# Pneumatic power clamp with hand lever

## Who needs it
Car body shops hold loose sheet metal in welding jigs. A worker closes the clamp by hand, then air locks it. The body shop runs the jigs and pays for every repair and stopped shift.

## What it must do
- Clamp with 25 N·m at 5 bar and hold 75 N·m. Stay locked if the air fails.
- Open the arm by 105°, in about a second, with 0.5 kg of tooling on it.
- Take 200 N on the hand lever, which mounts on either side and stays within 130 mm of its pivot in plan.
- Let a worker free a jammed clamp without air.

## Limits
- Body without arm and lever: 200 mm long, 75 mm deep.
- Mass with arm and lever: 1.3 kg.
- Air: 5 bar, 6 bar at most, possibly unlubricated. Weld spatter and dust.

## What it fits
- Jig: front and rear seats, 44 mm apart and 28 mm long, starting 17 mm back along the body from the arm pivot; the front one lies 3 mm ahead of it. Four M5 threads in each, on 18 × 25 mm.
- Arms in stock: 8.5 mm legs on 9 h9 squares, 53 mm over the ends.
- Tooling on the central arm supplied: 4 H7 dowel holes at 65 and 85 mm from the pivot, 6.5 mm holes at 55 and 75 mm.
- Air lines: two G1/8 threads.

## Service and later versions
- Seals change with hand tools, without disturbing the mechanism.
- A version with position sensing will use the same housing.

## Business
- 600 a year.
- Cost to make: under €180.
- The maker is a machine-building firm with sheet metal, turning, grinding, milling and assembly. Suppliers cover castings, forgings, extrusions, plastics, heat treatment, coatings and standard pneumatic parts.

**Design reasoning**

**What 75 N·m does to a small clamp**

At a tooling radius of 75 mm, the brief asks for 25/0.075 = 333 N of clamping and 1,000 N of holding. The lock must not need air. The arms in stock leave 53 − 2 × 8.5 = 36 mm between their legs, so I make the housing 34 mm wide.

A cylinder working straight on an 18 mm crank is the simplest layout. It would need 25/0.018 = 1.39 kN, or a 60 mm bore at 5 bar, and 103 mm to hold 75 N·m. The first barely fits the 75 mm depth, the second doesn't, and both let go when the air fails. I take a toggle.

The rod runs parallel to the body, 19 mm behind the arm pivot. A 19 mm link joins it to the 18 mm crank. With the arm shut, link and rod are square to each other: that is dead centre. The 105° of opening take 41.6 mm of rod travel. I add 0.4 mm past dead centre and get a stroke of 42 mm.

A 25 mm bore gives 490.9 mm² × 0.5 MPa = 245 N. The rod moves at least 0.30 mm per degree, so the arm swings shut with about 4.2 N·m before friction, ample for 0.5 kg of tooling, which at 75 mm asks 0.5 × 9.81 × 0.075 = 0.37 N·m. The full 25 N·m comes once the link is within 10° of dead centre (245 N/tan 10° × 0.018 m). That is about the last degree of the arm, and friction shortens it. The jig builder must therefore shim the tooling to the sheet.

Unlocking settles the bore. With 25 N·m on the arm and a friction of 0.15 in the link's 8 mm eyes, and the link 0.5 mm past dead centre, the most I allow, the rod must pull 1,389 × (0.5 + 1.2)/19 = 124 N. The rod side of a 25 mm piston on a 10 mm rod gives 206 N. A 20 mm piston would give 118 N, which is too little.

**Keeping 4.2 kN off the rod**

Holding 75 N·m puts 75/0.018 = 4.2 kN through the link, square to the rod. The shut roller pin stands 83 mm ahead of the rod's bush. A 10 mm rod would see 4,170 × 83/98 = 3,500 MPa. So the pin carries a roller on each end, and each roller runs on a hardened track pressed into its shell. Each takes 2.1 kN. Plain bushes in the rollers would add friction just where the toggle locks, so I buy K8×11×8 needle cages. The pin is their raceway: 100Cr6, hardened and ground. The link has a PTFE-lined bush in each eye, at 4,170/(8 × 6) = 87 MPa.

The clevis stops against a separate steel plate in the nose. Its thickness is ground, because it sets the lock, which I hold to 0.4 ± 0.1 mm past dead centre. A 5 mm dowel pin also stands 1.2° beyond the crank's shut position. It only catches the crank if the link wears out or breaks. A plugged 6 mm hole through the stop plate, behind an 8 mm one in the nose, lets a punch push the toggle back.

The arm shaft is one piece of case-hardened 16MnCr5 with a forked crank, 14 mm journals and the required squares. Each square passes 37.5 N·m, or 37,500/(0.208 × 9³) = about 250 MPa of shear. The arm load takes part of the link's thrust back, so each bronze bush sees (4,170 − 1,000)/2 = 1.6 kN, about 15 MPa on 14 × 7.5 mm.

The central arm is milled from tempered 42CrMo4. Its fork straddles the housing, and screwed caps clamp the squares, so the arm comes off without opening the head. Beside the cap screws' holes each leg keeps 4 × 17.5 mm of steel, at about 160 MPa under the 1,000 N.

**Where the hand lever takes hold**

A lever on the arm shaft would be simplest, but it could not open the clamp: it would push against the locked link. The lever must move the clevis. I put a second shaft across the head, with two cranks that straddle the rod and two short links to a pin in the clevis.

The bar ends 110 mm from this shaft, so 200 N makes 22 N·m. At the worst place in the stroke the links' line passes 13 mm from the shaft, and they carry 1.7 kN together. Each journal of their pin sees 850 × 1.35/6.1 = 190 MPa of bending, which calls for hardened steel.

Both shaft ends are 8 mm squares tapped M5. The slit hub is a flat plate, cut right through, so it slides onto either end without being flipped and keeps its angle. The bar rises away from the arm, and a soft moulded grip covers its end.

**A housing for 600 a year**

Die-cast shells would be cheap each, but the cost aim can't carry dies for two shells at this volume, and cast seats would need milling anyway. I mill both from 7075-T6 plate, with nearly the same cuts. The strong grade is for the nose: only 2.8 mm of wall backs the stop, which can see 1.7 kN (1.3 from the lever, 0.3 from the air, 0.1 from the arm). I estimate 130 MPa there, still to be tested. Two dowels and two M4 screws join the shells, and the cylinder's four flange screws tie them at the rear.

For the same reason the links, stop and rear cover are laser-cut, and pins, cages, seals and screws are standard wherever possible. Only the grip gets a mould, a small one.

A sensor needs a way in from behind, so the rear wall has a 12 × 13 mm window. A stainless plate closes it here. There is no cable.

**Air at one end**

The barrel is 6061, milled with its flange in one piece and bored blind. It is to be anodised, which the model doesn't list yet. Its side wall is 2.5 mm beside the 25 mm bore, too thin for a G1/8 thread, so both ports go into the solid end. One opens under the piston. The other feeds a passage along a corner to the rod side, plugged by a pressed ball. The mouth is relieved to 26 mm, and the incoming air enters there; the piston's seal stops short of it and never crosses a hole. A turned guide carries the rod's bronze bush and seal. A rubber ring softens the open end. It relies on the jig's exhaust flow controls to hold the stroke to a second.

**Stacking it up, and taking it apart**

Bushes, tracks and pins are pressed into the shells first. The cylinder is built up complete with its clevis. Then everything goes into the lower shell from above, greased: stop, lower lever crank, lever shaft, link, link pin, roller, cylinder, toggle link, roller pin, arm shaft, crank pin and the upper set. No linkage pin needs a ring or press fit, because its neighbours trap it. The upper shell closes the stack.

For new seals the fitter undoes the four flange screws and draws the barrel back, which opens the arm. That gives access to the two guide screws. With the barrel off, he holds the rod in soft jaws, since its spanner flats lie inside the head. The piston screw then frees the piston, and the guide slides off the rod. The head stays shut.

**Check against the brief**

- 25 N·m at 5 bar: to be tested; by calculation it comes only in about the last degree of the arm, less with friction.
- 75 N·m holding: to be tested. Each cage carries 2.1 kN of the 2.9 that it may, and the arm shaft's squares 250 MPa of shear, where their core yields at about 340; notches and fatigue must still be worked out.
- Locked without air: met, 0.3 to 0.5 mm past dead centre.
- 105° opening: met at nominal sizes; 0.2 mm more or less of rubber ring shifts it by 0.7°, so the bore must become 0.2 mm deeper to keep 105° with a thick ring. One second with 0.5 kg: to be tested, with flow controls.
- 200 N on the lever: missed when closing on too thick a part, otherwise to be tested. At the shut end it pushes the clevis five times as hard as the air, so forcing the clamp shut on too thick a part can overload the toggle. The label only warns of it: before release, the rigid hub, which the model still has, must be changed for one that gives way on closing before the toggle is overloaded. With a friction of 0.15 in the link's eyes, 4,170 × 1.2/19 = 263 N on the clevis can already put the full 4.2 kN through the link, and that takes only about 40 N at the grip. With a friction of 0.1 it takes 4,170 × 0.8/19 = 176 N, or about 27 N at the grip. Still to be worked out is a catch that slips below that on closing, holds 200 N on opening and works on either side. It can't hold back the air: at 6 bar this puts 295 N on the clevis, and even with a friction of 0.15 that makes 295 × 19/1.2 = 4.7 kN in the link. So air can overload the toggle on too thick a part as well; only shimmed tooling prevents it so far, and this risk stays open: a sprung pad for the tooling, or a stronger toggle, must be worked out before release.
- Lever on either side, within 130 mm: met, 114 mm.
- Release without air: met up to 75 N·m, by lever or punch: the clevis then needs 4,170 × (0.5 + 1.2)/19 = 373 N, about 58 N at the grip. A tighter jam is to be tested.
- Body: met, 179.5 mm long and 65.5 mm deep over the cover's screw heads. Hose fittings come on top.
- Mass: about 1.1 kg by estimate against 1.3; to be weighed.
- 6 bar, unlubricated air: seal life to be tested, as is the wear of tracks, cages and bushes, on which repairs depend.
- Spatter and dust: to be tested. The head is closed, but the shafts have only close bushes and no seals.
- Jig seats, arm squares, tooling holes and G1/8 threads: met as given.
- Seal change: to be tested. Hand tools do it with the head shut, but both threads of the rod are locked, and the one in the clevis must not give first.
- Position sensing: prepared with a window; to be tested once there is a sensor.
- Cost under €180 at 600 a year: not costed; every part must be priced first. Milled shells, laser-cut flat parts and standard bought parts serve it.

design.py (build123d, millimetres) builds the pieces and their assembly, and ends with product, the parts list, where each made piece names the folder of its shop programs. Its other words: bodies: what moves as one, the first standing still; joins: how the copies of a body hold; joints: a tree, each at 0 in the pose drawn; flexible: thin and springy; stops: copies that meet at the end of a range; loops: pins that close a linkage; order: each copy with the way it comes from, and how far; show: about six seconds of the product at work; stands: false if it is held, hung or bolted down; mounted: what a wall, door or bench holds; yearly: how many are made in a year; spec: the ratings, loads, sizes and flows of such a product; turn: leaves its place by turning; drives: what moves each axis; tools: tool points with their payload; tolerances: datums, sizes and fits that matter, by piece. Part 1 of 2:

FILE: design.py
"""Enclosed pneumatic toggle clamp with hand lever: 25 bore, 105 degrees of opening, 25 N m at 5 bar.

 x runs to the nose, y to the rear, z along both shafts.
Sizes of the head count from the arm pivot, on the joint between the shells."""

from functools import cache
from math import acos, asin, atan2, copysign, cos, degrees, dist, hypot, pi, radians, sin, sqrt, tan

from build123d import *


# Fits
RUN = 0.04  # comes off a shaft that runs
SQUARE_RUN = 0.06  # comes off a square that slides into a broached hole
BUSH_RUN = 0.08  # comes off a journal whose bush closes by 0.03 as it is pressed in
PRESS = 0.04  # goes on a bush or track that is pressed in
TIGHT = 0.02  # comes off the hole of a pin that is pressed in
SLIP = 0.03  # goes on the hole where a pin of standard size slides
LEAD = 0.3  # lead-in of pins, bushes and seats
EDGE, SEAM = 0.4, 0.2  # broken edges, outside and along the joint of the shells

# Metric threads: pitch, clearance hole; ISO 4762 head and key; safety washer
PITCH = {4: 0.7, 5: 0.8}
CLEAR = {4: 4.5, 5: 5.5}
HEAD_D = {4: 7, 5: 8.5}
KEY = {4: 3, 5: 4}
WASHER = {4: (7, 0.5), 5: (9, 0.6)}
PIN_LEAD, PIN_LEAD_ANGLE = {4: 0.63, 5: 0.8}, 15  # ends of ISO 2338 and ISO 8734 pins
RUN_OUT = 2  # pitches that a blind hole is drilled past its thread
MOUTH = 0.5  # by which a thread's countersink is wider than the thread
POINT = 140  # angle of a drill's point

# Toggle
CRANK = 18
LINK = 19
ROD_Y = 19
OPENING = 105
STROKE = 42  # ends 0.4 past dead centre, within 0.1: stop ground, its seat, the clevis's nose and the crank's eye each held to 0.03
OVERRUN = 1.5  # the room that the linkage has past the open end, where the bumper gives
ARM_ANGLE = 102.5

# Hand lever linkage
LEVER_AT = (-31, 6)
LEVER_ANGLE = 163
LEVER_CRANK = 22.3
LEVER_LINK = 17
LINK_PIN_BACK = 16  # behind the roller pin

# Head
HALF = 17
HEAD_END, NOSE = -67, 33
FRONT, BACK = -15, 45.5
FOOT_FRONT, NECK_FRONT = -7, -7.5
FRONT_SLOPE, FRONT_R = 27, 25
BACK_SLOPE, BACK_SLOPE_X = 15, -7
NOSE_R = 14
SEAT_X, SEAT_L = -17, 28
SEAT_FRONT, SEAT_SPAN = -3, 44
SEAT_BACK = SEAT_FRONT + SEAT_SPAN
MOUNT_STEP, MOUNT_Z, MOUNT_DEPTH = 18, 12.5, 7.5  # mounting seats: M5 on 18 x 25
MOUNT_X = [SEAT_X - SEAT_L / 2 + s * MOUNT_STEP / 2 for s in (1, -1)]
SHELL_SCREWS = [(-15, 2), (7, 35.5)]  # the second lies under the fork
SHELL_BORE_D, SHELL_BORE_DEPTH, SHELL_THREAD = 8, 4.5, 9
DOWELS = [(-62, -2), (17, 35)]
DOWEL_D, DOWEL_L, DOWEL_DEPTH = 4, 10, 6

# Inside the head
ROOM_DEPTH, ROOM_GAP, ROOM_R = 9.5, 0.7, 3.5
ROOM_X, ROOM_FRONT = (-61.5, 26), 10.5
CHANNEL_DEPTH, CHANNEL_FRONT = 13.8, 11.95
TRACK_X, TRACK_L, TRACK_PLAY, TRACK_W, TRACK_H, TRACK_DEPTH = -2.8, 50.4, 0.6, 4.2, 9.7, 15.5
TRACK_STEP_X, TRACK_LOW = -5, 5.8  # as high as the roller where the toggle bears on it, lower where the lever's crank passes
STOP_T, STOP_W, STOP_H, STOP_PLAY = 2.8, 17, 13, 0.3
ARM_STOP_D, ARM_STOP_L, ARM_STOP_DEPTH, ARM_STOP_X = 5, 24, 13, 14.5  # catches the crank if the link is worn or broken
ARM_STOP_BACK = 1.2  # degrees beyond the crank's dead centre, so that the closing stop alone sets the lock
GATE_W, GATE_DEPTH = 14, (STOP_H + STOP_PLAY) / 2  # the way to the stop
RELEASE_D, RELEASE_MOUTH_D = 6, 8  # a punch unlocks the toggle through it
PLUG_L, PLUG_WALL, PLUG_RIM_D, PLUG_RIB = 3, 0.5, 7.5, (6.25, 2)
WINDOW_X, WINDOW_L, WINDOW_DEPTH = -55, 12, 6.5  # for the optional sensor
ROD_WAY_D, PILOT_DEPTH = 11, 2.7  # the rim of the rod's way traps the rod bush
TAIL_WAY_W, TAIL_WAY_DEPTH = 11.5, 4  # lets the clevis's tail into the end wall

# Cover, plate and label
COVER_X, COVER_W, COVER_T, COVER_R = (-64.5, -46), 33, 1, 1.5
COVER_SCREW_X, COVER_THREAD = -50, 6.1
PLATE_AT, PLATE_SIZE, PLATE_T, PLATE_R = (-56.4, ROD_Y), (20, 40.5), 0.5, 3
RIVET_STEP, RIVET_CLEAR, RIVET_RIDGE_D = (6.8, 16.4), 3.4, 3.09
RIVET_D, RIVET_L, RIVET_HEAD_D, RIVET_HEAD_H, RIVET_DEPTH = 3, 4, 5.2, 1.8, 4.2  # ISO 8746
LABEL_AT, LABEL_SIZE, LABEL_T, LABEL_R = (-36.5, 30), (52.5, 19), 0.2, 1.5

# Cylinder, along its own z from the face of the flange
BORE, BARREL_L, BARREL_W, BARREL_R = 25, 79.5, 30, 2
FLANGE_W, FLANGE_T, NOTCH_W, NOTCH_R = 52, 8, 11, 2.5
FLANGE_HOLES, FLANGE_THREAD = (42, 22), 9
KEEPER_AT, KEEPER_SLOT, KEEPER_DEPTH, KEEPER_THREAD = (9.7, 13.5), 8.4, 5.5, 9.5
COLLAR_D, COLLAR_T, COLLAR_SEAT_D = 27.8, 1.5, 28
RELIEF_D, RELIEF_DEPTH = 26, 13.7  # takes the rod guide, and lets the piston's seal pass the air inlet untouched
RAMP_ANGLE, RELIEF_MOUTH_D = 20, 26.7  # cones that lead the seals into the relief and into the bore
BARREL_EDGE = 0.2
PORT_D, PORT_PITCH, PORT_CORE, PORT_THREAD, PORT_DEPTH = 9.728, 0.907, 8.8, 8.5, 10  # G1/8 to ISO 1179-1, each in a flat of 15 or more
PORT_CLOSE, PORT_OPEN, INLET_D = (-4, 5), (7.2, -9.2), 5
RISER_D, RISER_OFFSET, RISER_DEPTH = 2.5, 3.1, 33  # from the opening port's floor, past the bore, into the passage
PASSAGE_AT, PASSAGE_D, PASSAGE_DEPTH = (11, -13), 4.3, 50
BALL_D, BALL_SEAT_D, BALL_SEAT_L = 4.5, 4.45, 5
SCALLOP_D, SCALLOP_W, SCALLOP_Z, SCALLOP_REACH = 16, 2.5, -13.5, 16  # joins the passage to the relief
GUIDE_D, GUIDE_PILOT, GUIDE_L, GUIDE_NOSE_D, GUIDE_NOSE_L = 24, 2.5, 12.5, 21, 1.5
GUIDE_BORE = 10.3
ORING, ORING_Z, ORING_GROOVE = (23, 1.5), -9, (23.6, 2)
ROD_SEAL_Z, ROD_SEAL_L, ROD_SEAL_GROOVE = -9.4, 3, (14, 3.5)
ROD_BUSH_D, ROD_BUSH_L = 12, 8
ROD_D, ROD_L, ROD_LEAD, STUD_L, STUD_NECK, ROD_THREAD = 10, 62.5, 0.6, 8, (3.8, 1.6), 10
ROD_FLATS = (8, 4)  # for a spanner
PISTON_D, PISTON_L, PISTON_RECESS, PISTON_BORE = 24.7, 10, 1.5, (9, 6)
GASKET = (5.5, 8, 1)  # seals the piston under its screw
BAND_Z, BAND_ROOT, SEAL_Z, SEAL_ROOT, RING_W, RING_GROOVE = -2.8, 22, -7, 19, 2.4, 2.6
BAND_GAP = 1
LIP = 0.25  # how far a seal stands into each face that it seals
BUMPER_D, BUMPER_BORE, BUMPER_T = 25.4, 18.5, 2

# Clevis, links and rollers
PIN_D, PIN_END_PLAY = 8, 0.2  # h5, as a raceway for needles; the roller pin floats between the shells
PIN_HEAD = (15, 0.9)  # of the crank pin; so wide that the upper shell traps it over the roller channel too
LINK_T, LINK_R, LINK_BUSH_D, SLOT_W = 6, 7, 10, 6.4  # eyes for wrapped bushes to ISO 3547
CLEVIS_W, CLEVIS_T, CLEVIS_NOSE, CLEVIS_NOSE_R, CLEVIS_TAIL = 13, 11, 9, 4.5, 38
CLEVIS_SLOT, CLEVIS_FORK, CLEVIS_NECK, CLEVIS_THREAD = 7.5, 11, 7, 9.5
CLEVIS_NECK_W, CLEVIS_WAIST, CLEVIS_WAIST_R = 10, (-6, -2), 6  # clears the bosses of the lever's cranks
ROLLER_D, ROLLER_BORE, ROLLER_W, ROLLER_Z = 14, 11, 8, 5.6  # its bore is the G6 raceway of a needle cage K8x11x8
CAGE_W = 7.8
STUD_D, LINK_PIN_D, LINK_PIN_BODY = 5, 4, (5, 7.2)  # the links trap the link pin by its shoulders
SMALL_EYE_R, LEVER_LINK_T, LEVER_LINK_Z = 4.5, 2.5, 3.7
BOSS_D, BOSS_PLAY, STUD_EYE_R, LEVER_CRANK_T, LEVER_CRANK_Z = 14.5, 0.1, 5, 2.9, 6.4

# Arm shaft
SHAFT_HALF, SQUARE, SQUARE_R, SQUARE_Z = 26.5, 9, 1.5, 17.4
SQUARE_UNDER = 0.02  # squares 9 h9
ARM_NOTCH = SQUARE + 0.04  # in fork and caps; the screws clamp the square between the notches' floors
CENTRE_D, INDEX_W = 2.5, 0.6
JOURNAL_D, HUB_R, EYE_R, CRANK_HALF, SLOT_X, ROOT_R = 14, 8.5, 7, 8.4, 6, 0.5
ARM_BUSH_D, ARM_BUSH_FLANGE = 17, (20, 1)

# Fork arm, along its own x from the pivot
REACH, TONGUE_W, ARM_H = 93, 12, 20
LEG_T, LEG_END, LEG_H, LEG_STEP = 8.5, -14, 17.5, 15.5
FORK_IN, FORK_OUT, FORK_IN_R, FORK_OUT_R, TONGUE_R = 50, 58, 4.5, 11, 5.5
ARM_BEVEL, ARM_BEVEL_ANGLE = 2.2, 30
TOOL_DOWELS, TOOL_DOWEL_D = (65, 85), 4  # 4 H7
TOOL_HOLES, TOOL_HOLE_D = (55, 75), 6.5
ARM_SCREW_X = 9
CAP_H, CAP_GAP, CAP_CORNER = 10.5, 0.3, (3.5, 6)

# Lever shaft, hub, bar and grip
LEVER_HALF, LEVER_SQUARE, LEVER_D, LEVER_SQUARE_Z, LEVER_ROOT_R, LEVER_THREAD = 26.5, 8, 10, 17.6, 1, 7.6  # thread's depth
LEVER_MIDDLE_D = 11.5  # its square for the cranks is as wide as the bushes' bores
MIDDLE_COLLAR = 1.4  # left round between the cranks, so that the shells hold the shaft endwise through them
SQUARE_TURN = -12  # from the bar to the squares
LEVER_BUSH_D, LEVER_BUSH_L, LEVER_COLLAR = 11.6, 7.6, (13, 0.8)
HUB_T, HUB_END_R, HUB_TAIL_R, HUB_TURN = 8, 8.5, 6, 10
HUB_SLIT = 0.6  # the jaws meet at their tips before the pinch screw can overstrain them
HUB_JAW, HUB_JAW_CORNER, PINCH_X = 27, (2, 3.5), 18
BAR_W, BAR_T, BAR_EDGE_R, BAR_R, BAR_SCREWS = 12, 5, 1, 10, 25
BAR_RUNS, BAR_SLOPES = (33, 32.5, 57), (0, 40, 25)  # the last run lies in the grip
GRIP_L, GRIP_DEPTH, GRIP_BULB_X = 56, 52, 44
GRIP_MOUTH, GRIP_BULB, GRIP_FULL = (16.5, 10), (23.5, 16), (3.6, 2.3)
GRIP_TIGHT = 0.3
PANEL_X, PANEL_R, PANEL_DEPTH = (14, 46), (5, 6), 0.4


def polar(r, angle, about=(0, 0)):
    return about[0] + r * cos(radians(angle)), about[1] + r * sin(radians(angle))


def heading(a, b):
    return degrees(atan2(b[1] - a[1], b[0] - a[0]))


def roller_x(arm_angle):
    """Where the roller pin stands at an angle of the arm."""
    x, y = polar(CRANK, arm_angle)
    return x - sqrt(LINK**2 - (ROD_Y - y) ** 2)


def lever_crank_angle(roller):
    """How the lever's cranks stand at a place of the roller pin."""
    pin = (roller - LINK_PIN_BACK, ROD_Y)
    span = dist(LEVER_AT, pin)
    return heading(LEVER_AT, pin) + degrees(acos((LEVER_CRANK**2 + span**2 - LEVER_LINK**2) / (2 * LEVER_CRANK * span)))


ROLLER_X, OPEN_X = roller_x(ARM_ANGLE), roller_x(OPENING)
SHUT_X = OPEN_X + STROKE
CRANK_ANGLE, CRANK_OPEN, CRANK_SHUT, CRANK_OVERRUN = (lever_crank_angle(x) for x in (ROLLER_X, OPEN_X, SHUT_X, OPEN_X - OVERRUN))
MIDDLE_TURN = CRANK_ANGLE - LEVER_ANGLE - SQUARE_TURN  # from the lever shaft's end squares to its middle one
MIDDLE_HALF = LEVER_CRANK_Z + LEVER_CRANK_T
BOSS_Z = MIDDLE_COLLAR / 2 + BOSS_PLAY
STOP_X = SHUT_X + CLEVIS_NOSE
CRANK_TAPER = asin((HUB_R - EYE_R) / CRANK)
FLANK_SLOPE = CRANK_TAPER - radians(ARM_STOP_BACK)  # of the crank's flank, where it would meet the arm stop
ARM_STOP_AT = (ARM_STOP_X, ARM_STOP_X * tan(FLANK_SLOPE) - (HUB_R + ARM_STOP_D / 2) / cos(FLANK_SLOPE))
TRACK_Y = ROD_Y + (ROLLER_D + TRACK_W) / 2
ROOM_BACK = TRACK_Y + TRACK_W / 2  # backs the track over its whole height
PISTON_BACK = CLEVIS_TAIL + ROD_L - PISTON_RECESS
BORE_DEPTH = HEAD_END - OPEN_X + PISTON_BACK + PISTON_L + BUMPER_T
COLLAR_DEPTH = KEEPER_DEPTH + COLLAR_T
KEEPERS = [KEEPER_AT, (-KEEPER_AT[0], -KEEPER_AT[1])]
SCALLOP_AT = polar(SCALLOP_REACH - SCALLOP_D / 2, heading((0, 0), PASSAGE_AT))
RISER_AT = polar(RISER_OFFSET, heading((0, 0), PORT_OPEN), PORT_OPEN)
RAMPS = [  # (diameter, z) of each cone's wide and narrow end
    ((wide, -depth), (narrow, -depth - (wide - narrow) / 2 / tan(radians(RAMP_ANGLE))))
    for wide, narrow, depth in ((RELIEF_MOUTH_D, RELIEF_D, COLLAR_DEPTH), (RELIEF_D, BORE, RELIEF_DEPTH))
]
FLANGE_Y = (ROD_Y - FLANGE_HOLES[0] / 2, ROD_Y + FLANGE_HOLES[0] / 2)
RIVETS = [(s * RIVET_STEP[0], s * RIVET_STEP[1]) for s in (-1, 1)]
LEG_Z = SHAFT_HALF - LEG_T / 2
HUB_SCREW = polar(BAR_SCREWS, -HUB_TURN)
HUB_SLIT_Y = polar(LEVER_D / 2, 45 + SQUARE_TURN - HUB_TURN)[1]  # through a corner of the square, so that all four flats bear
BAR_CORNERS = [(0, BAR_T / 2)]
for run, slope in zip(BAR_RUNS, BAR_SLOPES):
    BAR_CORNERS.append(polar(run, slope, BAR_CORNERS[-1]))

UP = (Align.CENTER, Align.CENTER, Align.MIN)
DOWN = (Align.CENTER, Align.CENTER, Align.MAX)


# Sketches and features that several pieces share


def rounded(*corners):
    """A polygon through (x, y) or (x, y, radius)."""
    with BuildSketch(mode=Mode.PRIVATE) as shape:
        with BuildLine():
            Polyline([c[:2] for c in corners], close=True)
        make_face()
        for x, y, *radius in corners:
            if radius:
                fillet(shape.vertices().sort_by_distance((x, y, 0))[0], radius[0])
    return shape.sketch


def hull(*circles):
    """The outline that a belt takes round circles (x, y, radius), listed anticlockwise."""
    pairs = list(zip(circles, circles[1:] + circles[:1]))
    normals = [heading(a, b) - degrees(acos(max(-1, min(1, round((a[2] - b[2]) / dist(a[:2], b[:2]), 12))))) for a, b in pairs]
    with BuildSketch(mode=Mode.PRIVATE) as shape:
        with BuildLine():
            for k, (a, b) in enumerate(pairs):
                CenterArc(a[:2], a[2], normals[k - 1], (normals[k] - normals[k - 1]) % 360)
                start, end = polar(a[2], normals[k], a), polar(b[2], normals[k], b)
                if dist(start, end) > 0.01:
                    Line(start, end)
        make_face()
    return shape.sketch


def square(flats, corners_d, turn=0):
    """A square milled on a round."""
    with BuildSketch(mode=Mode.PRIVATE) as shape:
        Rectangle(flats, flats, rotation=turn)
        Circle(corners_d / 2, mode=Mode.INTERSECT)
    return shape.sketch


def broached(flats, corners_d, turn):
    """The corners of a square hole whose diagonals end at corners_d."""
    side = corners_d / sqrt(2) - flats / 2
    return [polar(hypot(flats / 2, side), turn + 90 * k + s * heading((0, 0), (flats / 2, side))) for k in range(4) for s in (-1, 1)]


def turned(*points, mode=Mode.ADD):
    """Revolves an outline of (diameter, z) about z; a third number chamfers that corner."""
    with BuildSketch(Plane.XZ, mode=Mode.PRIVATE) as section:
        with BuildLine():
            Polyline([(d / 2, z) for d, z, *_ in points], close=True)
        make_face()
        for d, z, *size in points:
            if size:
                chamfer(section.vertices().sort_by_distance((d / 2, z, 0))[0], size[0])
    return revolve(section.sketch, Axis.Z, mode=mode)


def drilled(d, depth):
    """The room of a blind hole, with the drill's point, down from z = 0."""
    with BuildPart(mode=Mode.PRIVATE) as hole:
        turned((0, 0), (d, 0), (d, -depth), (0, -depth - d / 2 / tan(radians(POINT / 2))))
    return hole.part


@cache
def tapped(d, depth):
    """The room of a blind metric thread with its countersink and tap drill, down from z = 0."""
    with BuildPart(mode=Mode.PRIVATE) as hole:
        turned((0, 0), (d + MOUTH, 0), (d, -MOUTH / 2), (d, -depth), (0, -depth))
        add(drilled(d - PITCH[d], depth + RUN_OUT * PITCH[d]))
    return hole.part


def facing(point, normal):
    return Location(Plane(point, z_dir=normal))


# Head


def head_outline():
    seat_end = SEAT_X - SEAT_L
    front_corner = SEAT_X + (NECK_FRONT - FRONT) / tan(radians(FRONT_SLOPE))
    back_corner = BACK - (NOSE - BACK_SLOPE_X) * tan(radians(BACK_SLOPE))
    return rounded(
        (HEAD_END, FOOT_FRONT), (seat_end, FOOT_FRONT), (seat_end, SEAT_FRONT), (SEAT_X, SEAT_FRONT), (SEAT_X, NECK_FRONT),
        (front_corner, FRONT, FRONT_R), (NOSE, FRONT, NOSE_R), (NOSE, back_corner, NOSE_R), (BACK_SLOPE_X, BACK, FRONT_R),
        (SEAT_X, BACK), (SEAT_X, SEAT_BACK), (seat_end, SEAT_BACK), (seat_end, BACK), (HEAD_END, BACK),
    )


def room_outline():
    """The way of the clevis, and what the arm's crank and the lever's cranks sweep."""
    eye = STUD_EYE_R + ROOM_GAP
    with BuildSketch(mode=Mode.PRIVATE) as room:
        with Locations((ROOM_X[0], ROOM_FRONT)):
            RectangleRounded(ROOM_X[1] - ROOM_X[0], ROOM_BACK - ROOM_FRONT, ROOM_R, align=Align.MIN)
        reach, wide_open = ROOM_X[1] - CRANK, OPENING + degrees(OVERRUN / CRANK)
        add(hull((0, 0, ARM_BUSH_FLANGE[0] / 2 + 0.5), (CRANK, 0, reach), (CRANK, ROD_Y, reach), (*polar(CRANK, wide_open), reach)))
        shut, wide = (polar(LEVER_CRANK, a, LEVER_AT) for a in (CRANK_SHUT - 1, CRANK_OVERRUN))
        add(hull((*LEVER_AT, BOSS_D / 2 + 0.4), (*shut, eye), (*LEVER_AT, LEVER_CRANK + eye), (*wide, eye)))
    return room.sketch


def channel_outline():
    end = OPEN_X - OVERRUN - ROLLER_D / 2
    return rounded((end, CHANNEL_FRONT, ROLLER_D / 2), (ROOM_X[1], CHANNEL_FRONT, ROLLER_D / 2), (ROOM_X[1], ROOM_BACK, ROOM_R), (end, ROOM_BACK, ROOM_R))


def track_outline(wider=0, shorter=0):
    with BuildSketch(mode=Mode.PRIVATE) as shape:
        SlotOverall(TRACK_L - shorter, TRACK_W + wider)
    return shape.sketch


def stop_seat_outline():
    with BuildSketch(mode=Mode.PRIVATE) as seat:
        with Locations((STOP_X + STOP_T / 2 - STOP_PLAY / 2, ROD_Y)):
            SlotCenterToCenter(STOP_W, STOP_T + STOP_PLAY, rotation=90)
        with Locations((ROOM_X[1], ROD_Y)):
            Rectangle(2 * (STOP_X + 1 - ROOM_X[1]), GATE_W)
    return seat.sketch


def dowel_hole(d, side):
    """Pins are pressed into the lower shell, and slide into the upper."""
    return d + SLIP if side > 0 else d - TIGHT


@cache
def shell(side):
    """What both shells have; side is 1 for the upper and -1 for the lower."""
    inward = (0, 0, side)
    with BuildPart(mode=Mode.PRIVATE) as body:
        extrude(head_outline(), HALF, dir=inward)
        for z, size in ((side * HALF, EDGE), (0, SEAM)):
            rim = body.edges().filter_by_position(Axis.Z, z - 0.01, z + 0.01)
            chamfer([e for e in rim if not (SEAT_X - SEAT_L - 0.1 < e.center().X < SEAT_X + 0.1 or e.center().X < HEAD_END + 0.1)], size)
        extrude(room_outline(), ROOM_DEPTH, dir=inward, mode=Mode.SUBTRACT)
        extrude(channel_outline(), CHANNEL_DEPTH, dir=inward, mode=Mode.SUBTRACT)
        extrude(Pos(TRACK_X, TRACK_Y) * track_outline(), TRACK_DEPTH, dir=inward, mode=Mode.SUBTRACT)
        extrude(stop_seat_outline(), GATE_DEPTH, dir=inward, mode=Mode.SUBTRACT)
        with Locations((WINDOW_X, (ROD_Y + BACK + 5) / 2)):
            Box(WINDOW_L, BACK + 5 - ROD_Y, 2 * WINDOW_DEPTH, mode=Mode.SUBTRACT)
        with Locations((HEAD_END, ROD_Y)):
            Box(ROOM_X[0] + 1 - HEAD_END, TAIL_WAY_W, 2 * TAIL_WAY_DEPTH, align=(Align.MIN, Align.CENTER, Align.CENTER), mode=Mode.SUBTRACT)
        # Bush seats, and holes for the dowels and the arm's stop
        Cylinder(ARM_BUSH_D / 2, 2 * HALF, mode=Mode.SUBTRACT)
        with Locations(LEVER_AT):
            Cylinder(LEVER_BUSH_D / 2, 2 * HALF, mode=Mode.SUBTRACT)
        with Locations([facing((*at, 0), (0, 0, -side)) for at in DOWELS]):
            add(drilled(dowel_hole(DOWEL_D, side), DOWEL_DEPTH), mode=Mode.SUBTRACT)
        with Locations(facing((*ARM_STOP_AT, 0), (0, 0, -side))):
            add(drilled(dowel_hole(ARM_STOP_D, side), ARM_STOP_DEPTH), mode=Mode.SUBTRACT)
        # Half of the rod guide's pilot, of the rod's way and of the release hole
        with Locations(facing((HEAD_END, ROD_Y, 0), (1, 0, 0))):
            Cylinder(GUIDE_D / 2, PILOT_DEPTH, align=UP, mode=Mode.SUBTRACT)
            Cylinder(ROD_WAY_D / 2, ROOM_X[0] + 1 - HEAD_END, align=UP, mode=Mode.SUBTRACT)
        with Locations(facing((STOP_X + STOP_T, ROD_Y, 0), (1, 0, 0))):
            Cylinder(RELEASE_MOUTH_D / 2, NOSE - STOP_X - STOP_T, align=UP, mode=Mode.SUBTRACT)
        # Threads of both seats, the cover and the flange
        with Locations([facing((x, y, side * MOUNT_Z), (0, way, 0)) for x in MOUNT_X for y, way in ((SEAT_FRONT, -1), (SEAT_BACK, 1))]):
            add(tapped(5, MOUNT_DEPTH), mode=Mode.SUBTRACT)
        with Locations(facing((COVER_SCREW_X, BACK, side * MOUNT_Z), (0, 1, 0))):
            add(tapped(4, COVER_THREAD), mode=Mode.SUBTRACT)
        with Locations([facing((HEAD_END, y, side * FLANGE_HOLES[1] / 2), (-1, 0, 0)) for y in FLANGE_Y]):
            add(tapped(4, FLANGE_THREAD), mode=Mode.SUBTRACT)
    return body.part


def make_upper_shell():
    with BuildPart() as upper:
        add(shell(1))
        with Locations([(*at, HALF) for at in SHELL_SCREWS]):
            CounterBoreHole(CLEAR[4] / 2, SHELL_BORE_D / 2, SHELL_BORE_DEPTH)
    return upper.part


def make_lower_shell():
    with BuildPart() as lower:
        add(shell(-1))
        with Locations(SHELL_SCREWS):
            add(tapped(4, SHELL_THREAD), mode=Mode.SUBTRACT)
        with Locations([facing((PLATE_AT[0] + x, PLATE_AT[1] + y, -HALF), (0, 0, -1)) for x, y in RIVETS]):
            add(drilled(RIVET_D, RIVET_DEPTH), mode=Mode.SUBTRACT)
    return lower.part


def make_track():
    with BuildPart() as track:
        extrude(track_outline(PRESS, TRACK_PLAY), TRACK_H)
        chamfer(track.edges().group_by(Axis.Z)[-1], LEAD)
        with Locations((TRACK_STEP_X - TRACK_X, 0, TRACK_H - TRACK_LOW)):
            Box(TRACK_L, 2 * TRACK_W, TRACK_H, align=(Align.MAX, Align.CENTER, Align.MAX), mode=Mode.SUBTRACT)
    return track.part


def make_closing_stop():
    with BuildPart() as stop:
        with BuildSketch():
            Rectangle(STOP_W, STOP_H)
            Circle(RELEASE_D / 2, mode=Mode.SUBTRACT)
        extrude(amount=STOP_T)
    return stop.part


def make_arm_bush():
    flange_d, flange_t = ARM_BUSH_FLANGE
    length, d = HALF - ROOM_DEPTH, ARM_BUSH_D + PRESS
    with BuildPart() as bush:
        turned((JOURNAL_D, -flange_t, LEAD), (flange_d, -flange_t), (flange_d, 0), (d, 0), (d, length, LEAD), (JOURNAL_D, length, LEAD))
    return bush.part


def make_lever_bush():
    collar_d, collar_t = LEVER_COLLAR
    d = LEVER_BUSH_D + PRESS
    with BuildPart() as bush:
        turned((LEVER_D, -LEVER_BUSH_L, LEAD), (d, -LEVER_BUSH_L, LEAD), (d, 0), (collar_d, 0), (collar_d, collar_t, LEAD), (LEVER_D, collar_t, LEAD))
    return bush.part


def make_rear_cover():
    with BuildPart() as cover:
        with BuildSketch():
            with Locations((sum(COVER_X) / 2 - COVER_SCREW_X, 0)):
                RectangleRounded(COVER_X[1] - COVER_X[0], COVER_W, COVER_R)
            with GridLocations(0, 2 * MOUNT_Z, 1, 2):
                Circle(CLEAR[4] / 2, mode=Mode.SUBTRACT)
        extrude(amount=COVER_T)
    return cover.part


def make_rating_plate():
    with BuildPart() as plate:
        with BuildSketch():
            RectangleRounded(*PLATE_SIZE, PLATE_R)
            with Locations(RIVETS):
                Circle(RIVET_CLEAR / 2, mode=Mode.SUBTRACT)
        extrude(amount=PLATE_T)
    return plate.part


def make_warning_label():
    with BuildPart() as label:
        with BuildSketch():
            RectangleRounded(*LABEL_SIZE, LABEL_R)
        extrude(amount=LABEL_T)
    return label.part


# Cylinder


def flange_outline():
    with BuildSketch(mode=Mode.PRIVATE) as flange:
        Rectangle(FLANGE_W, 2 * HALF)
        with GridLocations(BARREL_W + FLANGE_W, 0, 2, 1):
            RectangleRounded(FLANGE_W, NOTCH_W, NOTCH_R, mode=Mode.SUBTRACT)
    return flange.sketch


def keeper_slots():
    with BuildSketch(mode=Mode.PRIVATE) as slots:
        for x, y in KEEPERS:
            SlotCenterPoint((x, y + copysign(KEEPER_SLOT / 2, y)), (x, y), KEEPER_SLOT)
    return slots.sketch


def make_barrel():
    with BuildPart() as barrel:
        extrude(flange_outline(), -FLANGE_T)
        with BuildSketch(Plane.XY.offset(-FLANGE_T)):
            RectangleRounded(BARREL_W, 2 * HALF, BARREL_R)
        extrude(amount=FLANGE_T - BARREL_L)
        chamfer(barrel.edges().group_by(Axis.Z)[0], BARREL_EDGE)
        with GridLocations(*FLANGE_HOLES, 2, 2):
            Hole(CLEAR[4] / 2, FLANGE_T)
        # Blind bore, behind the seat of the guide's collar and the relief
        turned((0, 0), (COLLAR_SEAT_D, 0), (COLLAR_SEAT_D, -COLLAR_DEPTH), *RAMPS[0], *RAMPS[1], (BORE, -BORE_DEPTH), (0, -BORE_DEPTH), mode=Mode.SUBTRACT)
        extrude(keeper_slots(), KEEPER_DEPTH, dir=(0, 0, -1), mode=Mode.SUBTRACT)
        with Locations([(*at, -KEEPER_DEPTH) for at in KEEPERS]):
            add(tapped(4, KEEPER_THREAD), mode=Mode.SUBTRACT)
        # Both ports lie in the solid end; one opens under the piston, the other leads along a corner to the rod side
        with Locations([(*at, -BARREL_L) for at in (PORT_CLOSE, PORT_OPEN)]):
            Cylinder(PORT_D / 2, PORT_THREAD, align=UP, mode=Mode.SUBTRACT)
            Cylinder(PORT_CORE / 2, PORT_DEPTH, align=UP, mode=Mode.SUBTRACT)
        with Locations(PORT_CLOSE):
            Hole(INLET_D / 2, BARREL_L)
        with Locations(facing((*RISER_AT, -BARREL_L), (0, 0, -1))):
            add(drilled(RISER_D, RISER_DEPTH), mode=Mode.SUBTRACT)
        with Locations(PASSAGE_AT):
            add(drilled(PASSAGE_D, PASSAGE_DEPTH), mode=Mode.SUBTRACT)
            Hole(BALL_SEAT_D / 2, BALL_SEAT_L)
        with Locations((*SCALLOP_AT, SCALLOP_Z)):
            Cylinder(SCALLOP_D / 2, SCALLOP_W, align=UP, mode=Mode.SUBTRACT)
    return barrel.part


def groove(d, root, z, width):
    """The corners of a ring groove about z, from below."""
    return (d, z - width / 2), (root, z - width / 2), (root, z + width / 2), (d, z + width / 2)


def make_rod_guide():
    land, nose = RELIEF_D - RUN, GUIDE_NOSE_L - GUIDE_L
    seat = GUIDE_PILOT - ROD_BUSH_L
    with BuildPart() as guide:
        turned(
            (GUIDE_BORE, -GUIDE_L), (GUIDE_NOSE_D, -GUIDE_L, LEAD), (GUIDE_NOSE_D, nose), (land, nose, LEAD),
            *groove(land, ORING_GROOVE[0], ORING_Z, ORING_GROOVE[1]),
            (land, -COLLAR_DEPTH), (COLLAR_D, -COLLAR_DEPTH), (COLLAR_D, -KEEPER_DEPTH), (GUIDE_D - RUN, -KEEPER_DEPTH), (GUIDE_D - RUN, GUIDE_PILOT, LEAD),
            (ROD_BUSH_D, GUIDE_PILOT, LEAD), (ROD_BUSH_D, seat), (GUIDE_BORE, seat),
            *groove(GUIDE_BORE, ROD_SEAL_GROOVE[0], ROD_SEAL_Z, ROD_SEAL_GROOVE[1])[::-1],
        )
    return guide.part


def make_piston():
    bore_d, bore_l = PISTON_BORE
    with BuildPart() as piston:
        turned(
            (bore_d, -PISTON_L), (PISTON_D, -PISTON_L, LEAD),
            *groove(PISTON_D, SEAL_ROOT, SEAL_Z, RING_GROOVE), *groove(PISTON_D, BAND_ROOT, BAND_Z, RING_GROOVE),
            (PISTON_D, 0, LEAD), (ROD_D, 0, LEAD), (ROD_D, -PISTON_RECESS), (CLEAR[5], -PISTON_RECESS), (CLEAR[5], bore_l - PISTON_L), (bore_d, bore_l - PISTON_L),
        )
    return piston.part


def make_piston_rod():
    neck_d, neck_l = STUD_NECK
    with BuildPart() as rod:
        turned((0, -ROD_L), (ROD_D - RUN, -ROD_L, ROD_LEAD), (ROD_D - RUN, 0, ROD_LEAD), (neck_d, 0), (neck_d, neck_l), (5, neck_l), (5, STUD_L, ROD_LEAD), (0, STUD_L))
        with Locations(facing((0, 0, -ROD_L), (0, 0, -1))):
            add(tapped(5, ROD_THREAD), mode=Mode.SUBTRACT)
        with GridLocations(0, ROD_FLATS[0] + ROD_D, 1, 2):
            Box(ROD_D, ROD_D, ROD_FLATS[1], align=DOWN, mode=Mode.SUBTRACT)
    return rod.part


def make_bumper():
    with BuildPart() as bumper:
        with BuildSketch():
            Circle(BUMPER_D / 2)
            Circle(BUMPER_BORE / 2, mode=Mode.SUBTRACT)
        extrude(amount=BUMPER_T)
    return bumper.part


# Toggle


def clevis_outline():
    w, neck = CLEVIS_W / 2, CLEVIS_NECK_W / 2
    half = [(CLEVIS_NOSE, w, CLEVIS_NOSE_R), (CLEVIS_WAIST[1], w, CLEVIS_WAIST_R), (CLEVIS_WAIST[0], neck, CLEVIS_WAIST_R), (-CLEVIS_TAIL, neck)]
    return rounded(*[(x, -y, *r) for x, y, *r in half[::-1]], *half)


def make_clevis():
    with BuildPart() as clevis:
        extrude(clevis_outline(), CLEVIS_NECK / 2, both=True)
        with BuildSketch() as fork:
            add(clevis_outline())
            split(bisect_by=Plane.YZ.offset(-CLEVIS_FORK))
        extrude(fork.sketch, CLEVIS_T / 2, both=True)
        with Locations((-CLEVIS_SLOT, 0)):
            Box(CLEVIS_TAIL, CLEVIS_W, SLOT_W, align=(Align.MIN, Align.CENTER, Align.CENTER), mode=Mode.SUBTRACT)
        Hole((PIN_D + SLIP) / 2)
        with Locations((-LINK_PIN_BACK, 0)):
            Hole(LINK_PIN_BODY[0] / 2)
        with Locations(facing((-CLEVIS_TAIL, 0, 0), (-1, 0, 0))):
            add(tapped(5, CLEVIS_THREAD), mode=Mode.SUBTRACT)
    return clevis.part


def link_outline(centres, radius):
    with BuildSketch(mode=Mode.PRIVATE) as outline:
        SlotCenterPoint((centres / 2, 0), (0, 0), 2 * radius)
    return outline.sketch


def link(centres, radius, eyes, thick):
    """A flat link; its eyes have a lead-in on both faces."""
    with BuildPart(mode=Mode.PRIVATE) as body:
        extrude(link_outline(centres, radius), thick)
        for x, eye_d in zip((0, centres), eyes):
            with Locations((x, 0)):
                Hole(eye_d / 2)
        chamfer([e for f in body.faces().filter_by(Plane.XY) for w in f.inner_wires() for e in w.edges()], LEAD)
    return body.part


def make_toggle_link():
    with BuildPart() as toggle:
        add(link(LINK, LINK_R, (LINK_BUSH_D, LINK_BUSH_D), LINK_T))
    return toggle.part


def make_roller():
    with BuildPart() as roller:
        turned((ROLLER_BORE, 0, LEAD), (ROLLER_D - RUN, 0, LEAD), (ROLLER_D - RUN, ROLLER_W, LEAD), (ROLLER_BORE, ROLLER_W, LEAD))
    return roller.part


# Each pin as (diameter, z) from its upper end down; a third number chamfers that corner
ROLLER_PIN = [(PIN_D, s * (CHANNEL_DEPTH - PIN_END_PLAY), LEAD) for s in (1, -1)]
CRANK_PIN = [(PIN_HEAD[0], CRANK_HALF + PIN_HEAD[1]), (PIN_HEAD[0], CRANK_HALF), (PIN_D, CRANK_HALF), (PIN_D, -CRANK_HALF, LEAD)]
LINK_PIN = [(LINK_PIN_D - RUN, LEVER_LINK_Z + LEVER_LINK_T, LEAD), (LINK_PIN_D - RUN, LINK_PIN_BODY[1] / 2), (LINK_PIN_BODY[0] - SLIP, LINK_PIN_BODY[1] / 2)]
LINK_PIN += [(d, -z, *lead) for d, z, *lead in LINK_PIN[::-1]]


def solid_pin(outline):
    turned((0, outline[0][1]), *outline, (0, outline[-1][1]))


def make_roller_pin():
    with BuildPart() as pin:
        solid_pin(ROLLER_PIN)
    return pin.part


def make_crank_pin():
    with BuildPart() as pin:
        solid_pin(CRANK_PIN)
        fillet(pin.edges().filter_by(GeomType.CIRCLE).filter_by_position(Axis.Z, CRANK_HALF - 0.01, CRANK_HALF + 0.01).sort_by(SortBy.RADIUS)[0], ROOT_R)
    return pin.part


def make_link_pin():
    with BuildPart() as pin:
        solid_pin(LINK_PIN)
    return pin.part


def crank_outline():
    return hull((0, 0, HUB_R), (CRANK, 0, EYE_R))


def arm_square():
    with BuildSketch(mode=Mode.PRIVATE) as shape:
        RectangleRounded(SQUARE - SQUARE_UNDER, SQUARE - SQUARE_UNDER, SQUARE_R)
    return shape.sketch


def make_arm_shaft():
    with BuildPart() as shaft:
        extrude(crank_outline(), CRANK_HALF, both=True)
        with Locations((CRANK, 0)):
            Hole((PIN_D + SLIP) / 2)
        with Locations((CRANK, 0, CRANK_HALF)):
            Cone(0, PIN_D / 2 + ROOT_R, PIN_D / 2 + ROOT_R, align=DOWN, mode=Mode.SUBTRACT)
        Cylinder((JOURNAL_D - BUSH_RUN) / 2, 2 * SQUARE_Z)
        extrude(arm_square(), SHAFT_HALF, both=True)
        with BuildSketch(Plane.XZ):
            SlotCenterPoint((CRANK, 0), (SLOT_X, 0), SLOT_W)
        extrude(amount=2 * HUB_R, both=True, mode=Mode.SUBTRACT)
        shoulders = shaft.faces().filter_by(Plane.XY).filter_by(lambda f: round(abs(f.center().Z), 2) in (CRANK_HALF, SQUARE_Z))
        fillet([e for f in shoulders for e in f.inner_wires().sort_by(Axis.X)[0].edges()], ROOT_R)
        chamfer(shaft.edges().group_by(Axis.Z)[0] + shaft.edges().group_by(Axis.Z)[-1], LEAD)
        # A centre hole at each end, and an index line that points along the crank
        for side in (1, -1):
            with Locations(facing((0, 0, side * SHAFT_HALF), (0, 0, side))):
                Cone(0, CENTRE_D / 2, CENTRE_D / 2, align=DOWN, mode=Mode.SUBTRACT)
            with BuildSketch(Plane.YZ):
                with Locations((0, side * SHAFT_HALF)):
                    RegularPolygon(INDEX_W / 2, 4)
            extrude(amount=SQUARE, mode=Mode.SUBTRACT)
    return shaft.part


# Fork arm


def fork_outline():
    inside, tongue = SHAFT_HALF - LEG_T, TONGUE_W / 2
    half = [(FORK_IN, inside, FORK_IN_R), (LEG_END, inside), (LEG_END, SHAFT_HALF), (FORK_OUT, SHAFT_HALF, FORK_OUT_R), (FORK_OUT, tongue, TONGUE_R), (REACH, tongue)]
    return rounded(*[(x, -z, *r) for x, z, *r in half], *half[::-1])


def make_fork_arm():
    with BuildPart() as arm:
        with BuildSketch(Plane.XZ):
            add(fork_outline())
        extrude(amount=ARM_H)
        back = arm.faces().sort_by(Axis.Y)[0]
        sides = [e for e in back.edges() if LEG_END + 0.1 < e.center().X < REACH - 0.1]
        chamfer(sides, ARM_BEVEL * tan(radians(ARM_BEVEL_ANGLE)), ARM_BEVEL, reference=back)
        chamfer(arm.faces().sort_by(Axis.Y)[-1].edges(), EDGE)
        with Locations((LEG_STEP, -LEG_H)):
            Box(REACH, ARM_H, 2 * SHAFT_HALF, align=(Align.MAX, Align.MAX, Align.CENTER), mode=Mode.SUBTRACT)
        Box(ARM_NOTCH, SQUARE, 2 * SHAFT_HALF, mode=Mode.SUBTRACT)
        with Locations(Plane.XZ):
            with Locations([(x, 0) for x in TOOL_DOWELS]):
                Hole(TOOL_DOWEL_D / 2)
            with Locations([(x, 0) for x in TOOL_HOLES]):
                Hole(TOOL_HOLE_D / 2)
            with GridLocations(2 * ARM_SCREW_X, 2 * LEG_Z, 2, 2):
                Hole(CLEAR[4] / 2)
    return arm.part


def cap_outline():
    end, (along, across) = -LEG_END, CAP_CORNER
    return rounded((-end, CAP_GAP), (end, CAP_GAP), (end, CAP_H - across), (end - along, CAP_H), (along - end, CAP_H), (-end, CAP_H - across))


def make_arm_cap():
    with BuildPart() as cap:
        extrude(cap_outline(), LEG_T / 2, both=True)
        Box(ARM_NOTCH, SQUARE, LEG_T, mode=Mode.SUBTRACT)
        with Locations(Plane.XZ):
            with GridLocations(2 * ARM_SCREW_X, 0, 2, 1):
                Hole(4 / 2)
    return cap.part


# Hand lever


def hub_square():
    return square(LEVER_SQUARE - SQUARE_RUN, LEVER_D - BUSH_RUN)


def make_lever_shaft():
    flat, journal = (LEVER_SQUARE - SQUARE_RUN) / 2, LEVER_D - BUSH_RUN
    with BuildPart() as shaft:
        Cylinder(journal / 2, 2 * LEVER_HALF)
        extrude(square(LEVER_D - SQUARE_RUN, LEVER_MIDDLE_D, MIDDLE_TURN), MIDDLE_HALF, both=True)
        Cylinder(LEVER_MIDDLE_D / 2, MIDDLE_COLLAR)
        # The flats of both end squares run out in a radius
        for plane in (Plane.XZ, Plane.YZ):
            with BuildSketch(plane):
                add(rounded((flat, LEVER_SQUARE_Z, LEVER_ROOT_R), (LEVER_D, LEVER_SQUARE_Z), (LEVER_D, LEVER_HALF), (flat, LEVER_HALF)))
                mirror(about=Plane.YZ)
                mirror(about=Plane.XZ)
            extrude(amount=LEVER_D, both=True, mode=Mode.SUBTRACT)
        chamfer(shaft.edges().group_by(Axis.Z)[0] + shaft.edges().group_by(Axis.Z)[-1], LEAD)
        with Locations([facing((0, 0, s * LEVER_HALF), (0, 0, s)) for s in (1, -1)]):
            add(tapped(5, LEVER_THREAD), mode=Mode.SUBTRACT)
    return shaft.part


def lever_crank_outline():
    return hull((0, 0, BOSS_D / 2), (LEVER_CRANK, 0, STUD_EYE_R))


def crank_hole():
    return square(LEVER_D, LEVER_MIDDLE_D + 0.1)


HUB_HOLE = broached(LEVER_SQUARE, LEVER_D + 0.1, SQUARE_TURN - HUB_TURN)


def make_lever_crank():
    """Plate, boss and the stud for the link are one piece; the two bosses cover the shaft's middle square up to its collar."""
    with BuildPart() as crank:
        extrude(Pos(0, 0, LEVER_CRANK_Z) * lever_crank_outline(), LEVER_CRANK_T, dir=(0, 0, 1))
        with Locations((0, 0, BOSS_Z)):
            Cylinder(BOSS_D / 2, LEVER_CRANK_Z - BOSS_Z, align=UP)
        with Locations((LEVER_CRANK, 0, LEVER_LINK_Z)):
            Cylinder((STUD_D - RUN) / 2, LEVER_CRANK_Z - LEVER_LINK_Z, align=UP)
        chamfer(crank.edges().filter_by_position(Axis.Z, LEVER_LINK_Z - 0.01, LEVER_LINK_Z + 0.01), LEAD)
        extrude(crank_hole(), MIDDLE_HALF, mode=Mode.SUBTRACT)
    return crank.part


def make_lever_link():
    with BuildPart() as lever_link:
        add(link(LEVER_LINK, SMALL_EYE_R, (STUD_D, LINK_PIN_D), LEVER_LINK_T))
    return lever_link.part


def hub_outline():
    """Along its own x runs the slit: a short jaw in front of it, and behind it a longer one that takes the bar's second screw."""
    with BuildSketch(mode=Mode.PRIVATE) as hub:
        add(hull((0, 0, HUB_END_R), (*HUB_SCREW, HUB_TAIL_R)))
        with Locations((HUB_JAW / 2, 0)):
            Rectangle(2 * HUB_JAW, HUB_END_R, align=Align.MIN, mode=Mode.SUBTRACT)
        add(rounded((0, 0), (HUB_JAW, 0), (HUB_JAW, HUB_END_R - HUB_JAW_CORNER[1]), (HUB_JAW - HUB_JAW_CORNER[0], HUB_END_R), (0, HUB_END_R)))
    return hub.sketch

def make_lever_hub():
    with BuildPart() as hub:
        with BuildSketch():
            add(hub_outline())
            Polygon(*HUB_HOLE, align=None, mode=Mode.SUBTRACT)
            with Locations((0, HUB_SLIT_Y)):
                Rectangle(2 * HUB_JAW, HUB_SLIT, align=(Align.MIN, Align.CENTER), mode=Mode.SUBTRACT)
            with Locations(HUB_SCREW):
                Circle(5 / 2, mode=Mode.SUBTRACT)
        extrude(amount=HUB_T)
        with Locations(facing((PINCH_X, HUB_SLIT_Y, HUB_T / 2), (0, 1, 0))):
            Hole(4 / 2)
            Cylinder(CLEAR[4] / 2, HUB_END_R, align=UP, mode=Mode.SUBTRACT)
    return hub.part


def make_lever_bar():
    with BuildPart() as bar:
        # The round end; its lower edge is only deburred
        with BuildSketch(Plane.YZ):
            add(rounded((0, 0), (BAR_W / 2, 0, BAR_EDGE_R / 2), (BAR_W / 2, BAR_T, BAR_EDGE_R), (0, BAR_T)))
        revolve(revolution_arc=180)
        with BuildLine(Plane.XZ) as path:
            FilletPolyline(BAR_CORNERS, radius=BAR_R + BAR_T / 2)
        with BuildSketch(Plane.YZ):
            RectangleRounded(BAR_W, BAR_T, BAR_EDGE_R, align=(Align.CENTER, Align.MIN))
        sweep(path=path.line)
        with Locations((0, 0, BAR_T), (BAR_SCREWS, 0, BAR_T)):
            Hole(CLEAR[5] / 2, BAR_T)
    return bar.part


def grip_section(x, inset):
    """The upper half of the grip at x: it swells from a squarish mouth to an oval bulb and closes in a dome."""
    swell = sin(min(x / GRIP_BULB_X, 1) * pi / 2) * 0.4 + min(x / GRIP_BULB_X, 1) * 0.6
    dome = sqrt(1 - (max(x - GRIP_BULB_X, 0) / (GRIP_L + 0.3 - GRIP_BULB_X)) ** 2)
    w, h = ((a + (b - a) * swell) * dome / 2 for a, b in zip(GRIP_MOUTH, GRIP_BULB))
    power = GRIP_FULL[1] + (GRIP_FULL[0] - GRIP_FULL[1]) * max(1 - x / GRIP_BULB_X, 0) ** 2
    turns = [radians(15 * k) for k in range(13)]
    spread = [(abs(cos(t)) ** power + abs(sin(t)) ** power) ** (-1 / power) for t in turns]
    points = [(x, w * r * cos(t), (h - inset) * r * round(sin(t), 9)) for t, r in zip(turns, spread)]
    rise = h * radians(15)
    arch = Edge.make_spline(points, [(0, -0.03 * rise, rise), (0, -0.03 * rise, -rise)], parameters=list(range(13)), scale=False)
    return Face(Wire([arch, Edge.make_line(points[-1], points[0])]))


@cache
def grip_half():
    """The solid upper half, with its sunk panel."""
    dome = GRIP_L - GRIP_BULB_X
    stations = [GRIP_BULB_X * k / 9 for k in range(9)] + [GRIP_BULB_X + dome * sin(radians(a)) for a in range(0, 91, 15)]
    with BuildPart(mode=Mode.PRIVATE) as panel:
        extrude(hull(*((x, 0, r) for x, r in zip(PANEL_X, PANEL_R))).moved(Pos(0, 0, 2)), GRIP_BULB[1])
        loft([grip_section(x, PANEL_DEPTH) for x in stations[:-1]], mode=Mode.SUBTRACT)
    with BuildPart(mode=Mode.PRIVATE) as half:
        loft([grip_section(x, 0) for x in stations])
        add(panel.part, mode=Mode.SUBTRACT)
    return half.part


def grip_slot():
    with BuildPart(mode=Mode.PRIVATE) as slot:
        Box(GRIP_DEPTH, BAR_W - GRIP_TIGHT, BAR_T - GRIP_TIGHT, align=(Align.MIN, Align.CENTER, Align.CENTER))
    return slot.part


def make_grip():
    with BuildPart() as grip:
        add(grip_half())
        mirror(about=Plane.XY)
        add(grip_slot(), mode=Mode.SUBTRACT)
    return grip.part


# Bought parts


@cache
def make_screw(d, length):
    with BuildPart() as screw:
        turned((0, -length), (d, -length, 0.12 * d), (d, 0), (HEAD_D[d], 0), (HEAD_D[d], d, d / 10), (0, d))
        with BuildSketch(Plane.XY.offset(d)):
            RegularPolygon(KEY[d] / 2, 6, major_radius=False)
        extrude(amount=-0.55 * d, mode=Mode.SUBTRACT)
    return screw.part


@cache
def make_washer(d):
    outside, thick = WASHER[d]
    with BuildPart() as washer:
        Cylinder(outside / 2, thick, align=UP)
        Hole((d + 0.3) / 2)
    return washer.part


@cache
def make_pin(d, length):
    lead = PIN_LEAD[d]
    end = d - 2 * lead * tan(radians(PIN_LEAD_ANGLE))
    with BuildPart() as pin:
        turned((0, 0), (end, 0), (d, lead), (d, length - lead), (end, length), (0, length))
    return pin.part


def make_rivet():
    with BuildPart() as rivet:
        with BuildSketch(Plane.XZ):
            with BuildLine():
                Polyline((0, RIVET_HEAD_H), (0, -RIVET_L), (RIVET_D / 2 - LEAD, -RIVET_L), (RIVET_RIDGE_D / 2, LEAD - RIVET_L), (RIVET_RIDGE_D / 2, 0), (RIVET_HEAD_D / 2, 0))
                TangentArc((0, RIVET_HEAD_H), (RIVET_HEAD_D / 2, 0), tangent=(1, 0))
            make_face()
        revolve()
    return rivet.part


def make_release_plug():
    """A cup, open to the outside for a pick; its rim lies on the closing stop."""
    (rib_d, rib_l), inside = PLUG_RIB, RELEASE_D - 2 * PLUG_WALL
    with BuildPart() as plug:
        turned(
            (0, -PLUG_L), (rib_d, -PLUG_L, LEAD), (rib_d, rib_l - PLUG_L), (RELEASE_D, rib_l - PLUG_L), (RELEASE_D, 0), (PLUG_RIM_D, 0),
            (PLUG_RIM_D, PLUG_WALL), (inside, PLUG_WALL), (inside, PLUG_WALL - PLUG_L), (0, PLUG_WALL - PLUG_L),
        )
    return plug.part


def make_ball():
    with BuildPart() as ball:
        Sphere(BALL_D / 2)
    return ball.part


def make_o_ring():
    with BuildPart() as ring:
        Torus(sum(ORING) / 2, ORING[1] / 2)
    return ring.part


def make_needle_cage():
    with BuildPart() as cage:
        Cylinder(ROLLER_BORE / 2, CAGE_W)
        Hole((PIN_D + SLIP) / 2)
    return cage.part


def make_link_bush():
    """As it is sized after pressing."""
    with BuildPart() as bush:
        turned((PIN_D + SLIP, -LINK_T / 2, LEAD / 2), (LINK_BUSH_D + PRESS, -LINK_T / 2, LEAD), (LINK_BUSH_D + PRESS, LINK_T / 2, LEAD), (PIN_D + SLIP, LINK_T / 2, LEAD / 2))
    return bush.part


def make_rod_bush():
    with BuildPart() as bush:
        turned((ROD_D, 0, LEAD), (ROD_BUSH_D + PRESS, 0, LEAD), (ROD_BUSH_D + PRESS, ROD_BUSH_L, LEAD), (ROD_D, ROD_BUSH_L, LEAD))
    return bush.part


def make_rod_seal():
    """A U-cup, its lips toward the piston."""
    inside, outside, z = ROD_D - 2 * LIP, ROD_SEAL_GROOVE[0] + 2 * LIP, ROD_SEAL_L / 2
    middle = (inside + outside) / 2
    with BuildPart() as seal:
        turned((inside, -z), (inside + 1.4, -z), (middle, 0), (outside - 1.4, -z), (outside, -z), (ROD_SEAL_GROOVE[0] - 0.1, z), (ROD_D + 0.1, z))
    return seal.part


def make_piston_seal():
    with BuildPart() as seal:
        with BuildSketch(Plane.XZ):
            with Locations(((BORE + SEAL_ROOT) / 4, 0)):
                SlotOverall((BORE - SEAL_ROOT) / 2 + 2 * LIP, RING_W - 0.4)
        revolve()
    return seal.part


def make_gasket():
    bore, outside, thick = GASKET
    with BuildPart() as gasket:
        Cylinder(outside / 2, thick, align=UP)
        Hole(bore / 2)
    return gasket.part


def make_wear_band():
    with BuildPart() as band:
        Cylinder((BORE - RUN) / 2, RING_W)
        Hole(BAND_ROOT / 2)
        Box(BORE, BAND_GAP, RING_W, align=(Align.MIN, Align.CENTER, Align.CENTER), mode=Mode.SUBTRACT)
    return band.part


# Places
HEAD = Pos(0, 0, SHAFT_HALF)
SIDES = (Rot(180, 0, 0), Rot(0, 0, 0))  # what stands on z, turned to the lower and to the upper side
CYLINDER = HEAD * Pos(HEAD_END, ROD_Y) * Location(Plane.YZ)
CLEVIS = HEAD * Pos(ROLLER_X, ROD_Y)
PISTON = CLEVIS * Pos(-PISTON_BACK, 0) * Location(Plane.YZ)
PISTON_SEAT = PISTON * Pos(0, 0, PISTON_BORE[1] - PISTON_L) * Rot(180, 0, 0)
ARM = HEAD * Rot(0, 0, ARM_ANGLE)
CRANK_EYE = polar(CRANK, ARM_ANGLE)
TOGGLE = CLEVIS * Rot(0, 0, heading((ROLLER_X, ROD_Y), CRANK_EYE))
LEVER = HEAD * Pos(*LEVER_AT) * Rot(0, 0, LEVER_ANGLE)
CRANKS = HEAD * Pos(*LEVER_AT) * Rot(0, 0, CRANK_ANGLE)
STUD = polar(LEVER_CRANK, CRANK_ANGLE, LEVER_AT)
CLEVIS_EYE = (ROLLER_X - LINK_PIN_BACK, ROD_Y)
LEVER_LINKS = HEAD * Pos(*STUD) * Rot(0, 0, heading(STUD, CLEVIS_EYE))
HUB = LEVER * Pos(0, 0, LEVER_HALF - HUB_T) * Rot(0, 0, HUB_TURN)
PINCH = HUB * facing((PINCH_X, HUB_END_R, HUB_T / 2), (0, 1, 0))
BAR = LEVER * Pos(0, 0, LEVER_HALF)  # it seats on the shaft's end, so that its screw doesn't pull on the square's root
GRIP = BAR * Pos(BAR_CORNERS[-1][0], 0, BAR_CORNERS[-1][1]) * Rot(0, -BAR_SLOPES[-1], 0) * Pos(-GRIP_DEPTH, 0)
FLANGE_SCREWS = [CYLINDER * at * Pos(0, 0, -FLANGE_T) * Rot(180, 0, 0) for at in GridLocations(*FLANGE_HOLES, 2, 2)]
BAR_SCREW_PLACES = [BAR * Pos(x, 0, BAR_T) for x in (0, BAR_SCREWS)]

if __name__ == "__main__":
    track, arm_bush, lever_bush, roller, cap = make_track(), make_arm_bush(), make_lever_bush(), make_roller(), make_arm_cap()
    lever_crank, lever_link, rivet, cage, link_bush = make_lever_crank(), make_lever_link(), make_rivet(), make_needle_cage(), make_link_bush()
    assembly = Compound(children=[
        HEAD * make_lower_shell(),  # Lower shell-1
        HEAD * make_upper_shell(),  # Upper shell-1
        *[HEAD * Pos(TRACK_X, TRACK_Y) * side * Pos(0, 0, TRACK_DEPTH - TRACK_H) * track for side in SIDES],  # Track
        *[HEAD * side * Pos(0, 0, ROOM_DEPTH) * arm_bush for side in SIDES],  # Arm bush
        *[HEAD * Pos(*LEVER_AT) * side * Pos(0, 0, HALF) * lever_bush for side in SIDES],  # Lever bush
        *[HEAD * Pos(*at, -DOWEL_L / 2) * make_pin(DOWEL_D, DOWEL_L) for at in DOWELS],  # Shell dowel
        HEAD * Pos(*ARM_STOP_AT, -ARM_STOP_L / 2) * make_pin(ARM_STOP_D, ARM_STOP_L),  # Arm stop-1
        *[HEAD * Pos(*at, HALF - SHELL_BORE_DEPTH) * make_screw(4, 20) for at in SHELL_SCREWS],  # Shell screw
        HEAD * Pos(STOP_X, ROD_Y) * Location(Plane.YZ) * make_closing_stop(),  # Closing stop-1
        HEAD * Pos(STOP_X + STOP_T, ROD_Y) * Location(Plane.YZ) * make_release_plug(),  # Release plug-1
        HEAD * Pos(COVER_SCREW_X, BACK) * Rot(-90, 0, 0) * make_rear_cover(),  # Rear cover-1
        *[HEAD * facing((COVER_SCREW_X, BACK + COVER_T, z), (0, 1, 0)) * make_screw(4, 6) for z in (-MOUNT_Z, MOUNT_Z)],  # Cover screw
        *[HEAD * facing((x, SEAT_BACK, z), (0, 1, 0)) * make_screw(5, 6) for x in MOUNT_X for z in (-MOUNT_Z, MOUNT_Z)],  # Seat screw
        HEAD * Pos(*PLATE_AT, -HALF - PLATE_T) * make_rating_plate(),  # Rating plate-1
        *[HEAD * Pos(*PLATE_AT, -HALF - PLATE_T) * Pos(*at) * Rot(180, 0, 0) * rivet for at in RIVETS],  # Plate rivet
        HEAD * Pos(*LABEL_AT, HALF) * make_warning_label(),  # Warning label-1
        CYLINDER * make_barrel(),  # Barrel-1
        CYLINDER * Pos(*PASSAGE_AT, -BALL_SEAT_L / 2) * make_ball(),  # Passage ball-1
        CYLINDER * Pos(0, 0, -BORE_DEPTH) * make_bumper(),  # Bumper-1
        CYLINDER * make_rod_guide(),  # Rod guide-1
        CYLINDER * Pos(0, 0, GUIDE_PILOT - ROD_BUSH_L) * make_rod_bush(),  # Rod bush-1
        CYLINDER * Pos(0, 0, ROD_SEAL_Z) * make_rod_seal(),  # Rod seal-1
        CYLINDER * Pos(0, 0, ORING_Z) * make_o_ring(),  # Guide O-ring-1
        *[CYLINDER * Pos(*at, -KEEPER_DEPTH) * make_screw(4, 8) for at in KEEPERS],  # Guide screw
        *[at * make_washer(4) for at in FLANGE_SCREWS],  # Flange washer
        *[at * Pos(0, 0, WASHER[4][1]) * make_screw(4, 16) for at in FLANGE_SCREWS],  # Flange screw
        PISTON * make_piston(),  # Piston-1
        PISTON * Pos(0, 0, SEAL_Z) * make_piston_seal(),  # Piston seal-1
        PISTON * Pos(0, 0, BAND_Z) * make_wear_band(),  # Wear band-1
